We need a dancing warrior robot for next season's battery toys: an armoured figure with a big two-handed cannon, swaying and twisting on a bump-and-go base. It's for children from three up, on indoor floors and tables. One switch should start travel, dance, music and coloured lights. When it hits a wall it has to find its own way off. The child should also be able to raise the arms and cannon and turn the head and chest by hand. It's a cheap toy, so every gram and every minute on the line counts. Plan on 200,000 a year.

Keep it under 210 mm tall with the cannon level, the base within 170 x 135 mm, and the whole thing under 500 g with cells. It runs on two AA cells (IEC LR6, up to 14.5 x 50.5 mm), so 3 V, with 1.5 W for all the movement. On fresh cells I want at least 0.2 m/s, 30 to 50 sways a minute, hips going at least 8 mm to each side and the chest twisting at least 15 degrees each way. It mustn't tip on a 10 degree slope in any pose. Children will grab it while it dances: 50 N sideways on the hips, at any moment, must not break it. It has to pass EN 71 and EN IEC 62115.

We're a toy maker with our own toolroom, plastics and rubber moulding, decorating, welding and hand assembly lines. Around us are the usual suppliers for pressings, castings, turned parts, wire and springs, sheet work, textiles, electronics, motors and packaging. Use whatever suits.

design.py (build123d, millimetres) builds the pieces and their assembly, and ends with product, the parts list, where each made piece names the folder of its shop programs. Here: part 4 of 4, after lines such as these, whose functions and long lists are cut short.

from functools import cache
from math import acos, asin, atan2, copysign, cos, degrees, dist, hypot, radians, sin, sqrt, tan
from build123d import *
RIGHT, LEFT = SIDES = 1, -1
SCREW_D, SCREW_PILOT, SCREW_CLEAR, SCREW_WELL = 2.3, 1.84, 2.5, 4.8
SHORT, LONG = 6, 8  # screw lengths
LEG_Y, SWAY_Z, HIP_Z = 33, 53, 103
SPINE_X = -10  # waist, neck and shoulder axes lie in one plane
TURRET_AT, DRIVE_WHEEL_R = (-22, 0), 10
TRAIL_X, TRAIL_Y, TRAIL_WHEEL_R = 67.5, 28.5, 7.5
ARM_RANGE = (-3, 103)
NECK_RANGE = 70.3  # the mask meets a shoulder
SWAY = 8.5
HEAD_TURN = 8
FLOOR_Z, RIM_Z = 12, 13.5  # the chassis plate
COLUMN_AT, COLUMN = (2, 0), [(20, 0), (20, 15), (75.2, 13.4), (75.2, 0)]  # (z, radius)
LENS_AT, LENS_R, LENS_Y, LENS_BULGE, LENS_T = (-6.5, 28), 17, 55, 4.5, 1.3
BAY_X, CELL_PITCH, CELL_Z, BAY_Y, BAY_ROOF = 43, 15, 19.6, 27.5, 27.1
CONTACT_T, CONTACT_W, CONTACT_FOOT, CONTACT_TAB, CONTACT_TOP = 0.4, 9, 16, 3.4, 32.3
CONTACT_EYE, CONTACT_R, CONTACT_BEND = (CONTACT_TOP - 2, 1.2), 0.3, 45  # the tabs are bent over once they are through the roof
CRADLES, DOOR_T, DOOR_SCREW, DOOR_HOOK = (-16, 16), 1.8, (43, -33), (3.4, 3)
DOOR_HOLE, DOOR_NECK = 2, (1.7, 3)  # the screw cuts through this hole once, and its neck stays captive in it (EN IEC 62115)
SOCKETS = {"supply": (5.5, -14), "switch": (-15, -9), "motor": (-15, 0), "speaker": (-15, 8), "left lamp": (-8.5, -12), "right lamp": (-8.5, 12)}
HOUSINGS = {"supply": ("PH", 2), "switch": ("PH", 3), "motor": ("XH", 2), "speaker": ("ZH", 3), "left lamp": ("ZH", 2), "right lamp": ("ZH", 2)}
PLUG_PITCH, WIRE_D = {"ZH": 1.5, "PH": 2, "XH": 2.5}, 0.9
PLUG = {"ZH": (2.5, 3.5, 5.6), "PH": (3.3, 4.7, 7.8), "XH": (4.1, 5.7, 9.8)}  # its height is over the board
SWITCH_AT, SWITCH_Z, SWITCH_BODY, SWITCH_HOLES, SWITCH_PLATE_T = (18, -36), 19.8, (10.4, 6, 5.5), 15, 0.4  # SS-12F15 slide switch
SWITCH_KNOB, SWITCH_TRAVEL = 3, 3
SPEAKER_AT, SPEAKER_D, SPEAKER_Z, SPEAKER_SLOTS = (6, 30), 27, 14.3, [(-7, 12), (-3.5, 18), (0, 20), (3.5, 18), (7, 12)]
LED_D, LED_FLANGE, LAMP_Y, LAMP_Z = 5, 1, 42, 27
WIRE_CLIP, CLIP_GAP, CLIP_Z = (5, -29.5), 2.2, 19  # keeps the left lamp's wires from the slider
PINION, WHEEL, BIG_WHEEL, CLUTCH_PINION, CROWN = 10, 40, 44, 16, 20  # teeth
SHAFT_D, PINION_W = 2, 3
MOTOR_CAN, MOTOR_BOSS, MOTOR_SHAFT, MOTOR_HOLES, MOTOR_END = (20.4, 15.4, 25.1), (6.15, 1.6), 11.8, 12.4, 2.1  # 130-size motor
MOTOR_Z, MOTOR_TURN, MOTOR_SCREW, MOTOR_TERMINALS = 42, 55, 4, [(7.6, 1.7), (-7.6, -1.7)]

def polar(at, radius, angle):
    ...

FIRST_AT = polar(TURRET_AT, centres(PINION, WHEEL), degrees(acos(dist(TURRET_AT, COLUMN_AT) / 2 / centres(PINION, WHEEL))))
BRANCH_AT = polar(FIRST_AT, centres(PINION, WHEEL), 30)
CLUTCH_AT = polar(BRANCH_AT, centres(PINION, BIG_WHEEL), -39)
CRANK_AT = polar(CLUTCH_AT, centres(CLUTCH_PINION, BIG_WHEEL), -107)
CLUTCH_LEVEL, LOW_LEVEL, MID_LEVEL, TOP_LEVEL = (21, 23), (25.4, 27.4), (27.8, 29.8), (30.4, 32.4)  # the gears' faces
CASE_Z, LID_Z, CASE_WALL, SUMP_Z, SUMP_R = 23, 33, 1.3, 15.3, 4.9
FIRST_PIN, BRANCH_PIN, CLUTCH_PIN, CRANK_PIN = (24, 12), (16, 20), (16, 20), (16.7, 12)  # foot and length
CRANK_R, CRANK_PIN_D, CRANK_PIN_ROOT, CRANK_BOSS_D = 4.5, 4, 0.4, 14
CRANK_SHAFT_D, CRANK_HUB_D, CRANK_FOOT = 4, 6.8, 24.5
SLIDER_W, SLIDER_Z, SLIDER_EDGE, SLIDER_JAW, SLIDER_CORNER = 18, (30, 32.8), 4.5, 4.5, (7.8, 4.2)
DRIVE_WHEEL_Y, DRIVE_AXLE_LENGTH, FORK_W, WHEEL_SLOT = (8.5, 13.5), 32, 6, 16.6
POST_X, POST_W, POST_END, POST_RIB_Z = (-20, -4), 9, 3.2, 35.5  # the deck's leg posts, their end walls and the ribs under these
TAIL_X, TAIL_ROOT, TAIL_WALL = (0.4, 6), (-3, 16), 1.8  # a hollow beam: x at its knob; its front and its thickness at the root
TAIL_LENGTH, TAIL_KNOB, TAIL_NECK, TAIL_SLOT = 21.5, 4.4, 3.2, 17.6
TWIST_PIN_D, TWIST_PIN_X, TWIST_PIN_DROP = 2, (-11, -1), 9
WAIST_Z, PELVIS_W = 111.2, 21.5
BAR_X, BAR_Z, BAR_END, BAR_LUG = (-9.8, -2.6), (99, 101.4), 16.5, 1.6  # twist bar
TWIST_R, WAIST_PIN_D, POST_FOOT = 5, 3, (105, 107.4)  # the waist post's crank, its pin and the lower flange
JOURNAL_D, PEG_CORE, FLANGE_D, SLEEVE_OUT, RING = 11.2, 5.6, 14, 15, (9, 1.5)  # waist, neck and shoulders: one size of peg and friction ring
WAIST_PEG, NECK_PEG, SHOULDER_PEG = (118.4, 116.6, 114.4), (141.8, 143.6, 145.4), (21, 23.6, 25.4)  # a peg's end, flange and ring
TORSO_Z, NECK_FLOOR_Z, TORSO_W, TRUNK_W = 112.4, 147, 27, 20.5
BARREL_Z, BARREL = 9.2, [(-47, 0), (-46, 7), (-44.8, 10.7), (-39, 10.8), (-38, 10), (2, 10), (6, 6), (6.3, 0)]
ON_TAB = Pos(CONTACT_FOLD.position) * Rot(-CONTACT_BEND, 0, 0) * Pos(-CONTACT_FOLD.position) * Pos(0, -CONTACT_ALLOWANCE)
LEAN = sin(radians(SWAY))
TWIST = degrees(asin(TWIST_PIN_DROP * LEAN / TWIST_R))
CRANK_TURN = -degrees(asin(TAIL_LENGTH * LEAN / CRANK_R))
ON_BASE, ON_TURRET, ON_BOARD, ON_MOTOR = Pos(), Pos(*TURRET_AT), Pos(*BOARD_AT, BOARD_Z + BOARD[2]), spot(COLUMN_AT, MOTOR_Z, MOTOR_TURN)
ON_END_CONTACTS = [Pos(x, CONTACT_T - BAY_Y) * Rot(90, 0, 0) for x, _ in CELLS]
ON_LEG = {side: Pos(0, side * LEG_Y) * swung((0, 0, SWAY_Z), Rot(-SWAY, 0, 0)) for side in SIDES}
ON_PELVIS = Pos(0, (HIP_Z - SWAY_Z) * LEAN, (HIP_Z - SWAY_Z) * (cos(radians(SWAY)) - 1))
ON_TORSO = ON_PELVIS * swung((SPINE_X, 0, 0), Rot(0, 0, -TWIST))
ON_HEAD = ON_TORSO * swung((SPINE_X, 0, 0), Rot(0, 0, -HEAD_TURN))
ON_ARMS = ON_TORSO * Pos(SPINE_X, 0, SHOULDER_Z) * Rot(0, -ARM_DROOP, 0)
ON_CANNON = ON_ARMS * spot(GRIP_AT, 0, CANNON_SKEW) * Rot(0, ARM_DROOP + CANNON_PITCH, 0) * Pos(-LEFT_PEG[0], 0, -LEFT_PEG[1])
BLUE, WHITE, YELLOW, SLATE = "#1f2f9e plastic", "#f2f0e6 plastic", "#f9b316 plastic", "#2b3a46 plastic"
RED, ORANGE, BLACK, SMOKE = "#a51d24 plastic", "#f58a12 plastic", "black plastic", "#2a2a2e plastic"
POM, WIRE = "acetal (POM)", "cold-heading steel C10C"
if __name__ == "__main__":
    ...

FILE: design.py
    MADE = [
        ("ABS", BLUE, ["Chassis", "Deck", "Battery door", "Cowl left", "Cowl right"]),
        ("ABS", WHITE, ["Left leg outer", "Left leg inner", "Right leg outer", "Right leg inner", "Left arm upper", "Left arm lower", "Right arm upper", "Right arm lower"]),
        ("ABS", YELLOW, ["Pelvis front", "Pelvis rear", "Helmet front", "Helmet back"]),
        ("ABS", SLATE, ["Chest", "Back", "Pack front", "Pack rear", "Visor"]),
        ("ABS", RED, ["Left hip plate", "Right hip plate", "Front plate", "Back plate", "Left shoulder plate", "Right shoulder plate", "Cannon left", "Cannon right"]),
        ("ABS", ORANGE, ["Nozzle"]),
        ("ABS", BLACK, ["Turret cover"]),
        ("PA6", BLACK, ["Turret"]),
        (POM, BLACK, ["Idler wheel"]),
        ("PC", SMOKE, ["Left lens", "Right lens", "Tail lens", "Dome"]),
        ("PP", BLACK, ["Trailing wheel", "Drive wheel"]),
        ("TPE", "black rubber", ["Tyre"]),
        (POM, "white plastic", ["Gearbox case", "Gearbox lid", "Motor pinion", "First gear", "Branch gear", "Turret gear", "Clutch wheel", "Clutch pinion", "Spring collar", "Crank gear", "Crown gear", "Sway slider", "Twist bar", "Waist post"]),
        (WIRE, "nickel", ["Trailing axle", "Drive axle", "Turret shaft", "Leg pin"]),
        ("brass C360", "brass", ["Turret pinion"]),
        ("brass C260", "nickel", ["End contact", "Bridge contact"]),
        ("spring steel", "nickel", ["Cell spring"]),
        ("stainless steel 304", "stainless steel", ["Clutch spring"]),
        ("FR4", "green plastic", ["Board"]),
    ]
    SET = ("End contact", "Bridge contact")
    MOTOR, SWITCH = "DC motor, 130 size with knurled shaft, 3 V 1.5 W, 8000 rpm", "slide switch SS-12F15, 0.5 A"
    BOUGHT = {
        **{name: {"bought": f"TAPPING {SCREW_D}x{LONG}"} for name in ("Base screw", "Lid screw", "Gearbox screw", "Turret screw", "Pelvis screw", "Torso screw", "Pack screw", "Head screw", "Mount screw")},
        **{name: {"bought": f"TAPPING {SCREW_D}x{SHORT}"} for name in ("Stern screw", "Dome screw", "Switch screw", "Board screw", "Leg screw", "Arm screw", "Cannon screw", "Cowl screw")},
        **{name: {"bought": f"ISO2338 {d}x{length}"} for name, d, length in (
            ("First pin", SHAFT_D, FIRST_PIN[1]), ("Branch pin", SHAFT_D, BRANCH_PIN[1]), ("Clutch pin", SHAFT_D, CLUTCH_PIN[1]), ("Crank pin", CRANK_SHAFT_D, CRANK_PIN[1]),
            ("Twist pin", TWIST_PIN_D, TWIST_PIN_X[1] - TWIST_PIN_X[0]))},
        **{name: {"bought": f"ORING {RING[0]}x{RING[1]}"} for name in ("Waist ring", "Neck ring", "Shoulder ring")},
        "Door screw": {"bought": f"captive tapping screw {SCREW_D} x {LONG}, necked to {DOOR_NECK[0]} over {DOOR_NECK[1]}", "material": "steel", "finish": "zinc steel", "grams": 0.3,
                       "threads": [{"male": True, "d": SCREW_D, "pitch": -0.8, "from": [0, 0, -DOOR_NECK[1]], "to": [0, 0, -LONG]}]},
        "Motor screw": {"bought": f"ISO7045 M2x{MOTOR_SCREW}"},  # with a locking patch
        "Cell": {"bought": "CELL AA", "grams": 23},  # alkaline
        "Motor": {"bought": MOTOR, "material": "steel", "finish": "zinc steel", "grams": 18,
                  "threads": [{"male": False, "d": 2, "pitch": 0.4, "from": [way * MOTOR_HOLES / 2, 0, 0], "to": [way * MOTOR_HOLES / 2, 0, 3.5]} for way in SIDES]},
        "Rotor": {"bought": MOTOR, "material": "steel", "finish": "steel", "grams": 6},
        "Switch": {"bought": SWITCH, "material": "steel", "finish": "zinc steel", "grams": 1},
        "Switch knob": {"bought": SWITCH, "material": "PA6", "finish": BLACK, "grams": 0.2},
        "Speaker": {"bought": "loudspeaker 27 mm, 8 ohm 0.25 W", "material": "steel", "finish": "zinc steel", "grams": 5},
        "Side LED": {"bought": "LED 5", "finish": "clear"},  # the kind that cycles red, green and blue by itself
        "Dome LED": {"bought": "LED lamp 5 mm, 20 mA, leads cut", "material": "epoxy", "finish": "clear", "grams": 0.3},  # red, green and yellow
        **{name: {"bought": f"JST {kind}", "material": "PA6", "finish": "white plastic", "grams": grams} for name, kind, grams in (
            ("Socket", "B2B-PH-K socket, 2 poles 2 A", 0.15), ("Plug", "PHR-2 plug, 2 poles 2 A", 0.1),
            ("PH3 socket", "B3B-PH-K socket, 3 poles 2 A", 0.2), ("PH3 plug", "PHR-3 plug, 3 poles 2 A", 0.13),
            ("XH2 socket", "B2B-XH-A socket, 2 poles 3 A", 0.25), ("XH2 plug", "XHP-2 plug, 2 poles 3 A", 0.2),
            ("ZH3 socket", "B3B-ZR socket, 3 poles 1 A", 0.1), ("ZH3 plug", "ZHR-3 plug, 3 poles 1 A", 0.06),
            ("ZH2 socket", "B2B-ZR socket, 2 poles 1 A", 0.08), ("ZH2 plug", "ZHR-2 plug, 2 poles 1 A", 0.05))},
    }

    def copies(name, last, first=1):
        return [f"{name}-{k}" for k in range(first, last + 1)]

    def ones(*names):
        return [f"{name}-1" for name in names]

    def point(frame, *at):
        return [round(v, 3) for v in (frame * Pos(*at)).position]

    def way(frame, *toward):
        return [round(v, 5) for v in (Rot(frame.orientation) * Pos(*toward)).position]

    def hinge(name, on, moves, at, axis, **more):
        return {"name": name, "type": "hinge", "on": on, "moves": moves, "at": list(at), "axis": list(axis), **more}

    def slide(name, on, moves, at, axis, travel, **more):
        return {**hinge(name, on, moves, at, axis, **more), "type": "slide", "range": list(travel)}

    def slot(slotted, pinned, at, axis, run):
        return {"type": "slot", "between": [slotted, pinned], "at": list(at), "axis": list(axis), "along": list(run)}

    def geared(follows, drive, ratio, *gears):
        return {"follows": follows, "drive": drive, "ratio": ratio, "between": ones(*gears)}

    def put(what, source=None, travel=30, **more):
        step = {"put": what if isinstance(what, list) else [what], **more}
        return {**step, "from": list(source), "travel": travel} if source else step

    def group(name, steps, *source, **more):
        return [{"group": name, "steps": steps}, put(f"@{name}", *source, **more)]

    def lead(colour, *points):
        """A 28 AWG wire through these points of the base, soldered at its ends or crimped into a plug."""
        points = [Vector(p) for p in points]
        runs = [(q - p).normalized() for p, q in zip(points, points[1:])]
        headings = [(a + b).normalized() for a, b in zip(runs[:1] + runs, runs + runs[-1:])]
        return {"d": WIRE_D, "finish": f"{colour} plastic", "through": [["base", [round(v, 2) for v in p], [round(v, 3) for v in h]] for p, h in zip(points, headings)]}

    def from_plug(socket, pole, *route):
        """A wire's points from one of a plug's last two poles: up, over and forward under the dome's rim."""
        series, poles = HOUSINGS[socket]
        x, y, z = point(ON_BOARD, SOCKETS[socket][0], SOCKETS[socket][1] + (poles - 2 + pole) * PLUG_PITCH[series] / 2, PLUG[series][2])
        return [(x, y, z), (x, y, z + 1), (x - 3.6, y, z + 4.2), (x - 7.2, y, z + 1), (x - 8.5, y, z - 2.6), *route]

    def over_edge(pole):
        """A wire's points from one pole of the supply plug: up, over and down past the board's left edge."""
        x, y, z = from_plug("supply", pole)[0]
        return [(x, y, z), (x, y, z + 1), (x, y - 3.6, z + 4.2), (x, y - 7.2, z + 1), (x - 1.5, y - 7.6, z - 6)]

    UP, DOWN, AHEAD, BEHIND, TO_LEFT, TO_RIGHT = (0, 0, 1), (0, 0, -1), (-1, 0, 0), (1, 0, 0), (0, -1, 0), (0, 1, 0)
    STROKE = degrees(asin(CRANK_R / TAIL_LENGTH))  # the legs' sway to either side
    BAR_STROKE = TWIST_PIN_DROP * CRANK_R / TAIL_LENGTH
    TWIST_STROKE = degrees(asin(BAR_STROKE / TWIST_R))
    SWAY_RANGE = [-STROKE - SWAY, STROKE - SWAY]
    CRANK_RATIO = (WHEEL / PINION) ** 2 * BIG_WHEEL / PINION * BIG_WHEEL / CLUTCH_PINION
    ARM_RAISED, ARM_HIGH = 45, 100  # the cannon clears the hips; the arms pass over the chest
    MOTOR_SPEED = 8000 * 6  # degrees a second
    shoulder_at, shoulder_axis = point(ON_ARMS, 0, 0, 0), way(ON_ARMS, *TO_RIGHT)
    torso_rear = way(ON_TORSO, *BEHIND)
    tabs = [point(place * ON_TAB, 0, CONTACT_EYE[0], CONTACT_T / 2) for place in ON_END_CONTACTS]
    switch_top = SWITCH_Z + SWITCH_BODY[2] + 3
    brushes = [point(ON_MOTOR, *at, MOTOR_CAN[2] + 2) for at in MOTOR_TERMINALS]
    lamp_y = LAMP_Y - LED_FLANGE - 4
    sockets = [*ones("Socket", "PH3 socket", "XH2 socket", "ZH3 socket"), *copies("ZH2 socket", 2)]
    plugs = [*ones("Plug", "PH3 plug", "XH2 plug", "ZH3 plug"), *copies("ZH2 plug", 2)]

    def leg_steps(name, side, screws):
        inward = way(ON_LEG[side], 0, -side, 0)
        return [put(f"{name} leg outer-1"), *[put("Twist pin-1", inward)] * (side == LEFT), put(f"{name} leg inner-1", inward), put(screws, inward),
                put(f"{name} hip plate-1", way(ON_LEG[side], 0, side, 0))]

    def arm_steps(name, side, screws, ring):
        below, outward = way(ON_ARMS, *DOWN), way(ON_ARMS, 0, side, 0)
        return [put(f"{name} arm upper-1"), put(f"{name} arm lower-1", below), put(screws, below), put(f"{name} shoulder plate-1", outward, 40), put(ring, way(ON_ARMS, 0, -side, 0), 10)]

    product = {
        "name": "Dancing warrior toy robot",
        "yearly": 200000,
        "pieces": {**{name: {"folder": name.lower().replace(" ", "_"), "material": material, "finish": finish, **({"set": True} if name in SET else {})}
                      for material, finish, names in MADE for name in names}, **BOUGHT},

        "bodies": {
            "base": ["Chassis-1"],
            "switch knob": ones("Switch knob"),
            "trailing wheels": ["Trailing axle-1", *copies("Trailing wheel", 2)],
            "rotor": ones("Rotor", "Motor pinion"),
            "first gear": ones("First gear"),
            "turret shaft": ones("Turret shaft", "Turret gear", "Turret pinion"),
            "turret": [*ones("Turret", "Turret cover"), *copies("Turret screw", 2)],
            "drive wheels": ones("Drive axle", "Crown gear", "Drive wheel", "Tyre"),
            "idler wheel": ["Idler wheel-1", "Tyre-2"],
            "branch gear": ones("Branch gear"),
            "clutch": ones("Clutch pinion", "Clutch wheel", "Clutch spring", "Spring collar"),
            "crank": ones("Crank gear"),
            "slider": ones("Sway slider"),
            "left leg": [*ones("Left leg outer", "Left leg inner", "Left hip plate", "Twist pin"), *copies("Leg screw", 4)],
            "right leg": [*ones("Right leg outer", "Right leg inner", "Right hip plate"), *copies("Leg screw", 7, 5)],
            "pelvis": [*ones("Pelvis front", "Pelvis rear", "Front plate"), *copies("Pelvis screw", 2)],
            "twist bar": ones("Twist bar"),
            "waist post": ones("Waist post", "Waist ring"),
            "torso": [*ones("Chest", "Back", "Pack front", "Pack rear", "Back plate"), *copies("Nozzle", 2), *copies("Torso screw", 4), *copies("Mount screw", 2), *copies("Pack screw", 3)],
            "head": ones("Helmet front", "Helmet back", "Visor", "Head screw", "Neck ring"),
            # each arm has its own peg, and the cannon ties them; spreading the fists with about 10 N frees it
            "arms": [*ones("Left arm upper", "Left arm lower", "Left shoulder plate", "Right arm upper", "Right arm lower", "Right shoulder plate", "Cannon left", "Cannon right", "Cowl left", "Cowl right"),
                     *copies("Arm screw", 6), *copies("Shoulder ring", 2), *copies("Cannon screw", 2), *copies("Cowl screw", 2)],
        },
        "joins": [
            *([pin, "Gearbox case-1", "press"] for pin in ones("First pin", "Branch pin", "Clutch pin", "Crank pin")),
            *([pin, "Deck-1", "press"] for pin in copies("Leg pin", 2)),
            *([contact_, "Chassis-1", "stake"] for contact_ in ("End contact-1", "End contact-2", "Bridge contact-1")),  # their tabs are bent over
            ["Cell spring-1", "End contact-1", "solder"], ["Cell spring-2", "Bridge contact-1", "solder"],
            *([part, "Chassis-1", "glue"] for part in ("Speaker-1", *copies("Side LED", 2))),
            *([part, "Board-1", "solder"] for part in (*copies("Dome LED", 3), *sockets)),
            *([plug, socket, "press"] for plug, socket in zip(plugs, sockets)),  # held by their contacts and detents
            *([wheel, "Trailing axle-1", "press"] for wheel in copies("Trailing wheel", 2)),
            *([part, "Drive axle-1", "press"] for part in ones("Crown gear", "Drive wheel")),
            *([tyre, wheel, "press"] for tyre, wheel in zip(copies("Tyre", 2), ones("Drive wheel", "Idler wheel"))),  # stretched on
            *([*ones(a, b), "press"] for a, b in (("Motor pinion", "Rotor"), ("Turret gear", "Turret shaft"), ("Turret pinion", "Turret shaft"))),
            ["Spring collar-1", "Clutch pinion-1", "press"],  # the sump's floor backs it up
            *([nozzle, "Back plate-1", "glue"] for nozzle in copies("Nozzle", 2)),
            *([*ones(a, b), "glue"] for a, b in (("Visor", "Helmet front"), ("Left shoulder plate", "Left arm upper"), ("Right shoulder plate", "Right arm upper"),
                                                 ("Left hip plate", "Left leg outer"), ("Right hip plate", "Right leg outer"), ("Front plate", "Pelvis front"), ("Back plate", "Pack rear"))),
        ],
        "joints": [
            hinge("crank", "base", "crank", (*CRANK_AT, LOW_LEVEL[0]), UP),
            hinge("clutch", "base", "clutch", (*CLUTCH_AT, LOW_LEVEL[0]), UP),
            hinge("branch gear", "base", "branch gear", (*BRANCH_AT, MID_LEVEL[0]), UP),
            hinge("first gear", "base", "first gear", (*FIRST_AT, TOP_LEVEL[0]), UP),
            hinge("rotor", "base", "rotor", (*COLUMN_AT, MOTOR_Z), UP),
            hinge("turret shaft", "base", "turret shaft", (*TURRET_AT, MID_LEVEL[0]), UP),
            hinge("turret", "base", "turret", (*TURRET_AT, CASE_Z), UP),
            hinge("drive wheels", "turret", "drive wheels", (*TURRET_AT, DRIVE_WHEEL_R), TO_LEFT),
            hinge("idler wheel", "turret", "idler wheel", (TURRET_AT[0], -sum(DRIVE_WHEEL_Y) / 2, DRIVE_WHEEL_R), TO_LEFT),
            hinge("trailing wheels", "base", "trailing wheels", (TRAIL_X, 0, TRAIL_WHEEL_R), TO_LEFT),
            slide("switch", "base", "switch knob", (*SWITCH_AT, SWITCH_Z), BEHIND, (0, SWITCH_TRAVEL)),
            slide("slider", "base", "slider", (*CRANK_AT, SLIDER_Z[0]), TO_RIGHT, (TAIL_LENGTH * LEAN - CRANK_R, TAIL_LENGTH * LEAN + CRANK_R)),
            hinge("left leg sway", "base", "left leg", (sum(POST_X) / 2, -LEG_Y, SWAY_Z), AHEAD, range=SWAY_RANGE),
            hinge("right leg sway", "base", "right leg", (sum(POST_X) / 2, LEG_Y, SWAY_Z), AHEAD, range=SWAY_RANGE),
            hinge("hips", "left leg", "pelvis", point(ON_PELVIS, 0, -LEG_Y, HIP_Z), BEHIND, range=SWAY_RANGE),
            slide("twist bar", "pelvis", "twist bar", point(ON_PELVIS, sum(BAR_X) / 2, 0, BAR_Z[0]), TO_RIGHT, (TWIST_PIN_DROP * LEAN - BAR_STROKE, TWIST_PIN_DROP * LEAN + BAR_STROKE)),
            hinge("waist", "pelvis", "waist post", point(ON_PELVIS, SPINE_X, 0, WAIST_Z), UP, range=[TWIST - TWIST_STROKE, TWIST + TWIST_STROKE]),
            # the torso slips on the post above 0.1 N m; with the cannon level it turns 100 degrees each way, raised all round
            hinge("waist slip", "waist post", "torso", point(ON_PELVIS, SPINE_X, 0, WAIST_PEG[2]), UP, after={"shoulders": ARM_RAISED}, holds_by=ones("Waist ring", "Chest")),
            hinge("neck", "torso", "head", point(ON_TORSO, SPINE_X, 0, NECK_FLOOR_Z), UP, range=[HEAD_TURN - NECK_RANGE, HEAD_TURN + NECK_RANGE], holds_by=ones("Neck ring", "Chest")),
            hinge("shoulders", "torso", "arms", shoulder_at, shoulder_axis, range=list(ARM_RANGE), holds_by=ones("Shoulder ring", "Chest")),
        ],
        "stops": [
            *({"joint": "neck", "at": HEAD_TURN + side * NECK_RANGE, "between": ones("Helmet front", "Chest")} for side in SIDES),
            *({"joint": "shoulders", "at": end, "between": ones(f"Left arm {half}", "Chest")} for end, half in zip(ARM_RANGE, ("upper", "lower"))),  # and likewise the right arm, and both on the back
            *({"joint": "switch", "at": end, "between": ones("Switch knob", "Switch")} for end in (0, SWITCH_TRAVEL)),
        ],
        "loops": [
            slot("slider", "crank", (*polar(CRANK_AT, CRANK_R, CRANK_TURN), SLIDER_Z[0] + 1), UP, BEHIND),
            slot("slider", "left leg", point(ON_LEG[LEFT], sum(TAIL_X) / 2, 0, SWAY_Z - TAIL_LENGTH), BEHIND, UP),
            {"between": ["pelvis", "right leg"], "at": point(ON_PELVIS, 0, LEG_Y, HIP_Z), "axis": list(BEHIND)},
            slot("twist bar", "left leg", point(ON_LEG[LEFT], sum(BAR_X) / 2, 0, HIP_Z - TWIST_PIN_DROP), BEHIND, UP),
            slot("twist bar", "waist post", point(ON_TORSO, SPINE_X + TWIST_R, 0, BAR_Z[1] + 1.5), UP, BEHIND),
        ],
        "couples": [
            geared("clutch", "crank", -BIG_WHEEL / CLUTCH_PINION, "Clutch pinion", "Crank gear"),
            geared("branch gear", "clutch", -BIG_WHEEL / PINION, "Branch gear", "Clutch wheel"),
            geared("first gear", "branch gear", -WHEEL / PINION, "First gear", "Branch gear"),
            geared("rotor", "first gear", -WHEEL / PINION, "Motor pinion", "First gear"),
            geared("turret shaft", "first gear", -PINION / WHEEL, "Turret gear", "First gear"),
            # a differential: the wheels follow the shaft's turn less the turret's, and when they are blocked the shaft swings the turret
            {**geared("drive wheels", "turret shaft", PINION / CROWN, "Crown gear", "Turret pinion"), "planet": True},
        ],
        "rolls": {"along": list(AHEAD), "wheels": [["drive wheels", "Tyre-1"], ["idler wheel", "Tyre-2"], ["trailing wheels", *copies("Trailing wheel", 2)]], "driven_by": "drive wheels"},
        "drives": [  # rated where the clutch slips; the same motor gives the wheels 23 mN m at 250 rpm, ahead of the clutch
            {"joint": "crank", "by": ones("Motor", "Rotor"), "rated": 0.025, "peak": 0.025, "speed": round(MOTOR_SPEED / CRANK_RATIO), "brake": False},
        ],
        "tools": [{"on": "Cannon left-1", "at": point(ON_CANNON, BARREL[0][0], 0, BARREL_Z), "payload_kg": 0}],
        # Cell rail: 2 to 3 V from two AA cells in series, 0.75 A running and 1.5 A at motor stall.
        #   cells: plus tab (red) and minus tab (black) to the "supply" plug; behind it the resettable fuse F1 (holds 1.1 A) guards against a short
        #   stop: the power transistor Q3 (4 A) breaks the plus side of everything; the slide switch, on the "switch" plug, carries only its gate's 30 uA
        #   motor: transistor Q1 with diode D6, "motor" plug; the chip reads the shunt R11, and over 0.75 A for 2 s it stops the motor until the toy is switched off
        #   speaker: transistor Q2 through R9, "speaker" plug
        # Lamp rail: 3.3 V, 80 mA, from the step-up converter U2 with L1 and D7, which works down to 0.9 V: the chip and the LEDs do not feel the motor.
        #   side LEDs: two outputs of the chip through R4 and R5, "left lamp" and "right lamp" plugs; the three dome LEDs stand on the board, behind R1 to R3
        "cables": [
            *(lead(colour, *over_edge(pole), *run, tab) for colour, pole, run, tab in (("red", 1, [(55.5, -23.5, 32.5)], tabs[1]), ("black", -1, [(55, -21, 33), (42, -22, 32)], tabs[0]))),
            *(lead("green", *from_plug("switch", pole, *run, (x, SWITCH_AT[1], switch_top))) for pole, x, run in (
                (1, SWITCH_AT[0], [(30, -13, 35.5), (30, -24, 32), (25.5, -32, 31), (20, -33.5, 30.5)]), (-1, SWITCH_AT[0] + SWITCH_TRAVEL, [(32, -13.5, 35.5), (31.5, -24, 31.5), (29.5, -31, 30), (24.5, -36, 30.3)]))),
            *(lead(colour, *from_plug("motor", pole), (28.5, pole - 1, 39.5), (20, pole - 4, 41.5), (12.5, pole - 5, 45.5), (10.3 + 0.6 * pole, pole - 5.2, 52), (10 + 0.6 * pole, pole - 5.2, 66), over, brush)
              for colour, pole, over, brush in (("red", 1, (8.5, 1, 71.5), brushes[0]), ("black", -1, (5, -6.5, 71.5), brushes[1]))),
            *(lead("yellow", *from_plug("speaker", pole, (29 + pole / 2, 16 + pole, 35.5), (25, 26 + pole, 29), (17, 31 + 2 * pole, 23), (SPEAKER_AT[0] + 6, SPEAKER_AT[1] + 3 * pole, SPEAKER_Z + 5))) for pole in SIDES),
            *(lead("white", *from_plug(name, pole)[:3], (40, side * 14 + pole, 43.5), (36, side * 17 + pole, 39), (30, side * 22 + pole, 35), *[(x, y + pole / 2, z) for x, y, z in run],
                   (LENS_AT[0] - side * pole * 1.27, side * (lamp_y - 2), LAMP_Z), (LENS_AT[0] - side * pole * 1.27, side * lamp_y, LAMP_Z))
              for name, side, run in (("right lamp", RIGHT, [(22, 26, 30.5), (12, 28, 28), (-1, 29.5, LAMP_Z)]),
                                      ("left lamp", LEFT, [(25.5, -27.5, 29), (18, -29, 22.5), (11, WIRE_CLIP[1], 17), (*WIRE_CLIP, 15.5), (-2, WIRE_CLIP[1], 17.5), (LENS_AT[0], -31, 24)])) for pole in SIDES),
        ],
        "order": [
            put("Chassis-1"),
            *group("minus contact", [put("End contact-1"), put("Cell spring-1", TO_RIGHT)], DOWN), put("End contact-2", DOWN),
            *group("bridge contact", [put("Bridge contact-1"), put("Cell spring-2", TO_LEFT)], DOWN),
            put(ones("Switch", "Switch knob"), UP), put(copies("Switch screw", 2), UP),
            put("Speaker-1", UP), put(ones("Left lens", "Right lens", "Tail lens"), UP),
            put("Side LED-1", path=[[0, -4, 0], [0, 0, 30]]), put("Side LED-2", path=[[0, 4, 0], [0, 0, 30]]),
            *group("trailing axle", [put("Trailing axle-1"), put("Trailing wheel-1", TO_RIGHT), put("Trailing wheel-2", TO_LEFT)], UP),
            *group("gearbox", [
                put("Gearbox case-1"),
                put(ones("First pin", "Branch pin", "Clutch pin", "Crank pin"), UP),
                put("Turret-1", DOWN),
                *group("turret shaft", [put("Turret shaft-1"), put("Turret pinion-1", DOWN)], DOWN, 40),
                put("Turret gear-1", UP),
                *group("clutch", [put("Clutch pinion-1"), put("Clutch wheel-1", DOWN), put("Clutch spring-1", DOWN), put("Spring collar-1", DOWN)], UP),
                put("Crank gear-1", UP), put("Branch gear-1", UP), put("First gear-1", UP), put("Sway slider-1", UP),
                *group("lid", [put("Gearbox lid-1"), put(ones("Motor", "Rotor"), UP), put(copies("Motor screw", 2), DOWN), put("Motor pinion-1", DOWN)], UP),
                put(copies("Lid screw", 2), UP),
                *group("drive axle", [put("Drive axle-1"), put("Crown gear-1", TO_RIGHT), put("Drive wheel-1", TO_RIGHT), put("Idler wheel-1", TO_LEFT), put("Tyre-1", TO_RIGHT), put("Tyre-2", TO_LEFT)], DOWN),
                put("Turret cover-1", DOWN), put(copies("Turret screw", 2), DOWN)], UP, 50),
            put(copies("Gearbox screw", 3), UP),
            *group("board", [put("Board-1"), put(copies("Dome LED", 3), UP), put(sockets, UP)], UP),
            put(copies("Board screw", 2), UP), put(plugs, UP),
            *group("deck", [put("Deck-1"), put("Dome-1", DOWN, 70), put(copies("Dome screw", 2), DOWN, 40)], UP, 80),
            put(copies("Base screw", 4), DOWN), put(copies("Stern screw", 2), DOWN),
            *group("figure", [  # built face down: each part lies in the chest's seats, held by its ring, until the back is on
                put("Chest-1"),
                *group("arms", [
                    put("Cannon right-1"), put("Cannon left-1", way(ON_CANNON, *TO_LEFT)), put(copies("Cannon screw", 2), way(ON_CANNON, *TO_LEFT)),
                    put("Cowl right-1", way(ON_CANNON, *TO_RIGHT)), put("Cowl left-1", way(ON_CANNON, *TO_LEFT)), put(copies("Cowl screw", 2), way(ON_CANNON, *TO_LEFT)),
                    *group("left arm", arm_steps("Left", LEFT, copies("Arm screw", 3), "Shoulder ring-1"), way(ON_CANNON, *TO_LEFT)),
                    *group("right arm", arm_steps("Right", RIGHT, copies("Arm screw", 6, 4), "Shoulder ring-2"), way(ON_CANNON, *TO_RIGHT))],
                    torso_rear, 90, turn={"at": shoulder_at, "axis": shoulder_axis, "angle": ARM_HIGH}),
                *group("head", [put("Helmet front-1"), put("Visor-1", way(ON_HEAD, *BEHIND)), put("Helmet back-1", way(ON_HEAD, *BEHIND)), put("Head screw-1", way(ON_HEAD, *BEHIND)), put("Neck ring-1", DOWN, 10)], torso_rear, 40),
                *group("hips", [  # built on its back: the legs lie on their stubs, and the left one's window keeps the twist bar level
                    put("Pelvis rear-1"),
                    *group("left leg", [*leg_steps("Left", LEFT, copies("Leg screw", 4)), put("Twist bar-1", path=[[0, 0, 3], [0, 14, 0], [0, 0, 30]])], AHEAD, 70),
                    *group("right leg", leg_steps("Right", RIGHT, copies("Leg screw", 7, 5)), AHEAD, 70),
                    *group("waist post", [put("Waist post-1"), put("Waist ring-1", UP, 10)], AHEAD),
                    put("Pelvis front-1", AHEAD, 50), put(copies("Pelvis screw", 2), BEHIND, 40), put("Front plate-1", AHEAD)], torso_rear, 80),
                put("Back-1", torso_rear, 40), put(copies("Torso screw", 4), torso_rear, 40),
                put("Pack front-1", torso_rear), put(copies("Mount screw", 2), torso_rear),
                put("Pack rear-1", torso_rear), put(copies("Pack screw", 3), torso_rear), put("Back plate-1", torso_rear), put(copies("Nozzle", 2), torso_rear)], UP, 60),
            put(copies("Leg pin", 2), BEHIND, 60),  # the legs' saddles rest on the posts, and each pin is pressed up to its step
            put(copies("Cell", 2), DOWN), put("Battery door-1", turn={"at": [BAY_X, BAY_Y, FLOOR_Z], "axis": list(BEHIND), "angle": 10}, path=[[0, -DOOR_HOOK[1] - 0.2, 0], [0, 0, -20]]), put("Door screw-1", DOWN),
        ],
        "show": [
            {"move": {"shoulders": ARM_RAISED, "neck": 45}, "seconds": 0.8},
            {"move": {"shoulders": 10, "neck": 0, "switch": SWITCH_TRAVEL}, "seconds": 0.6},
            {"light": True, "seconds": 0.2},
            {"move": {"crank": 360}, "seconds": 1.5, "steady": True},
            {"move": {"crank": 720, "turret": 360}, "seconds": 1.5, "steady": True},
            {"move": {"crank": 1080}, "seconds": 1.5, "steady": True},
        ],
        "spec": {"size": [None, None, 190], "grams": 366, "volts": 3, "watts": 1.5},
    }
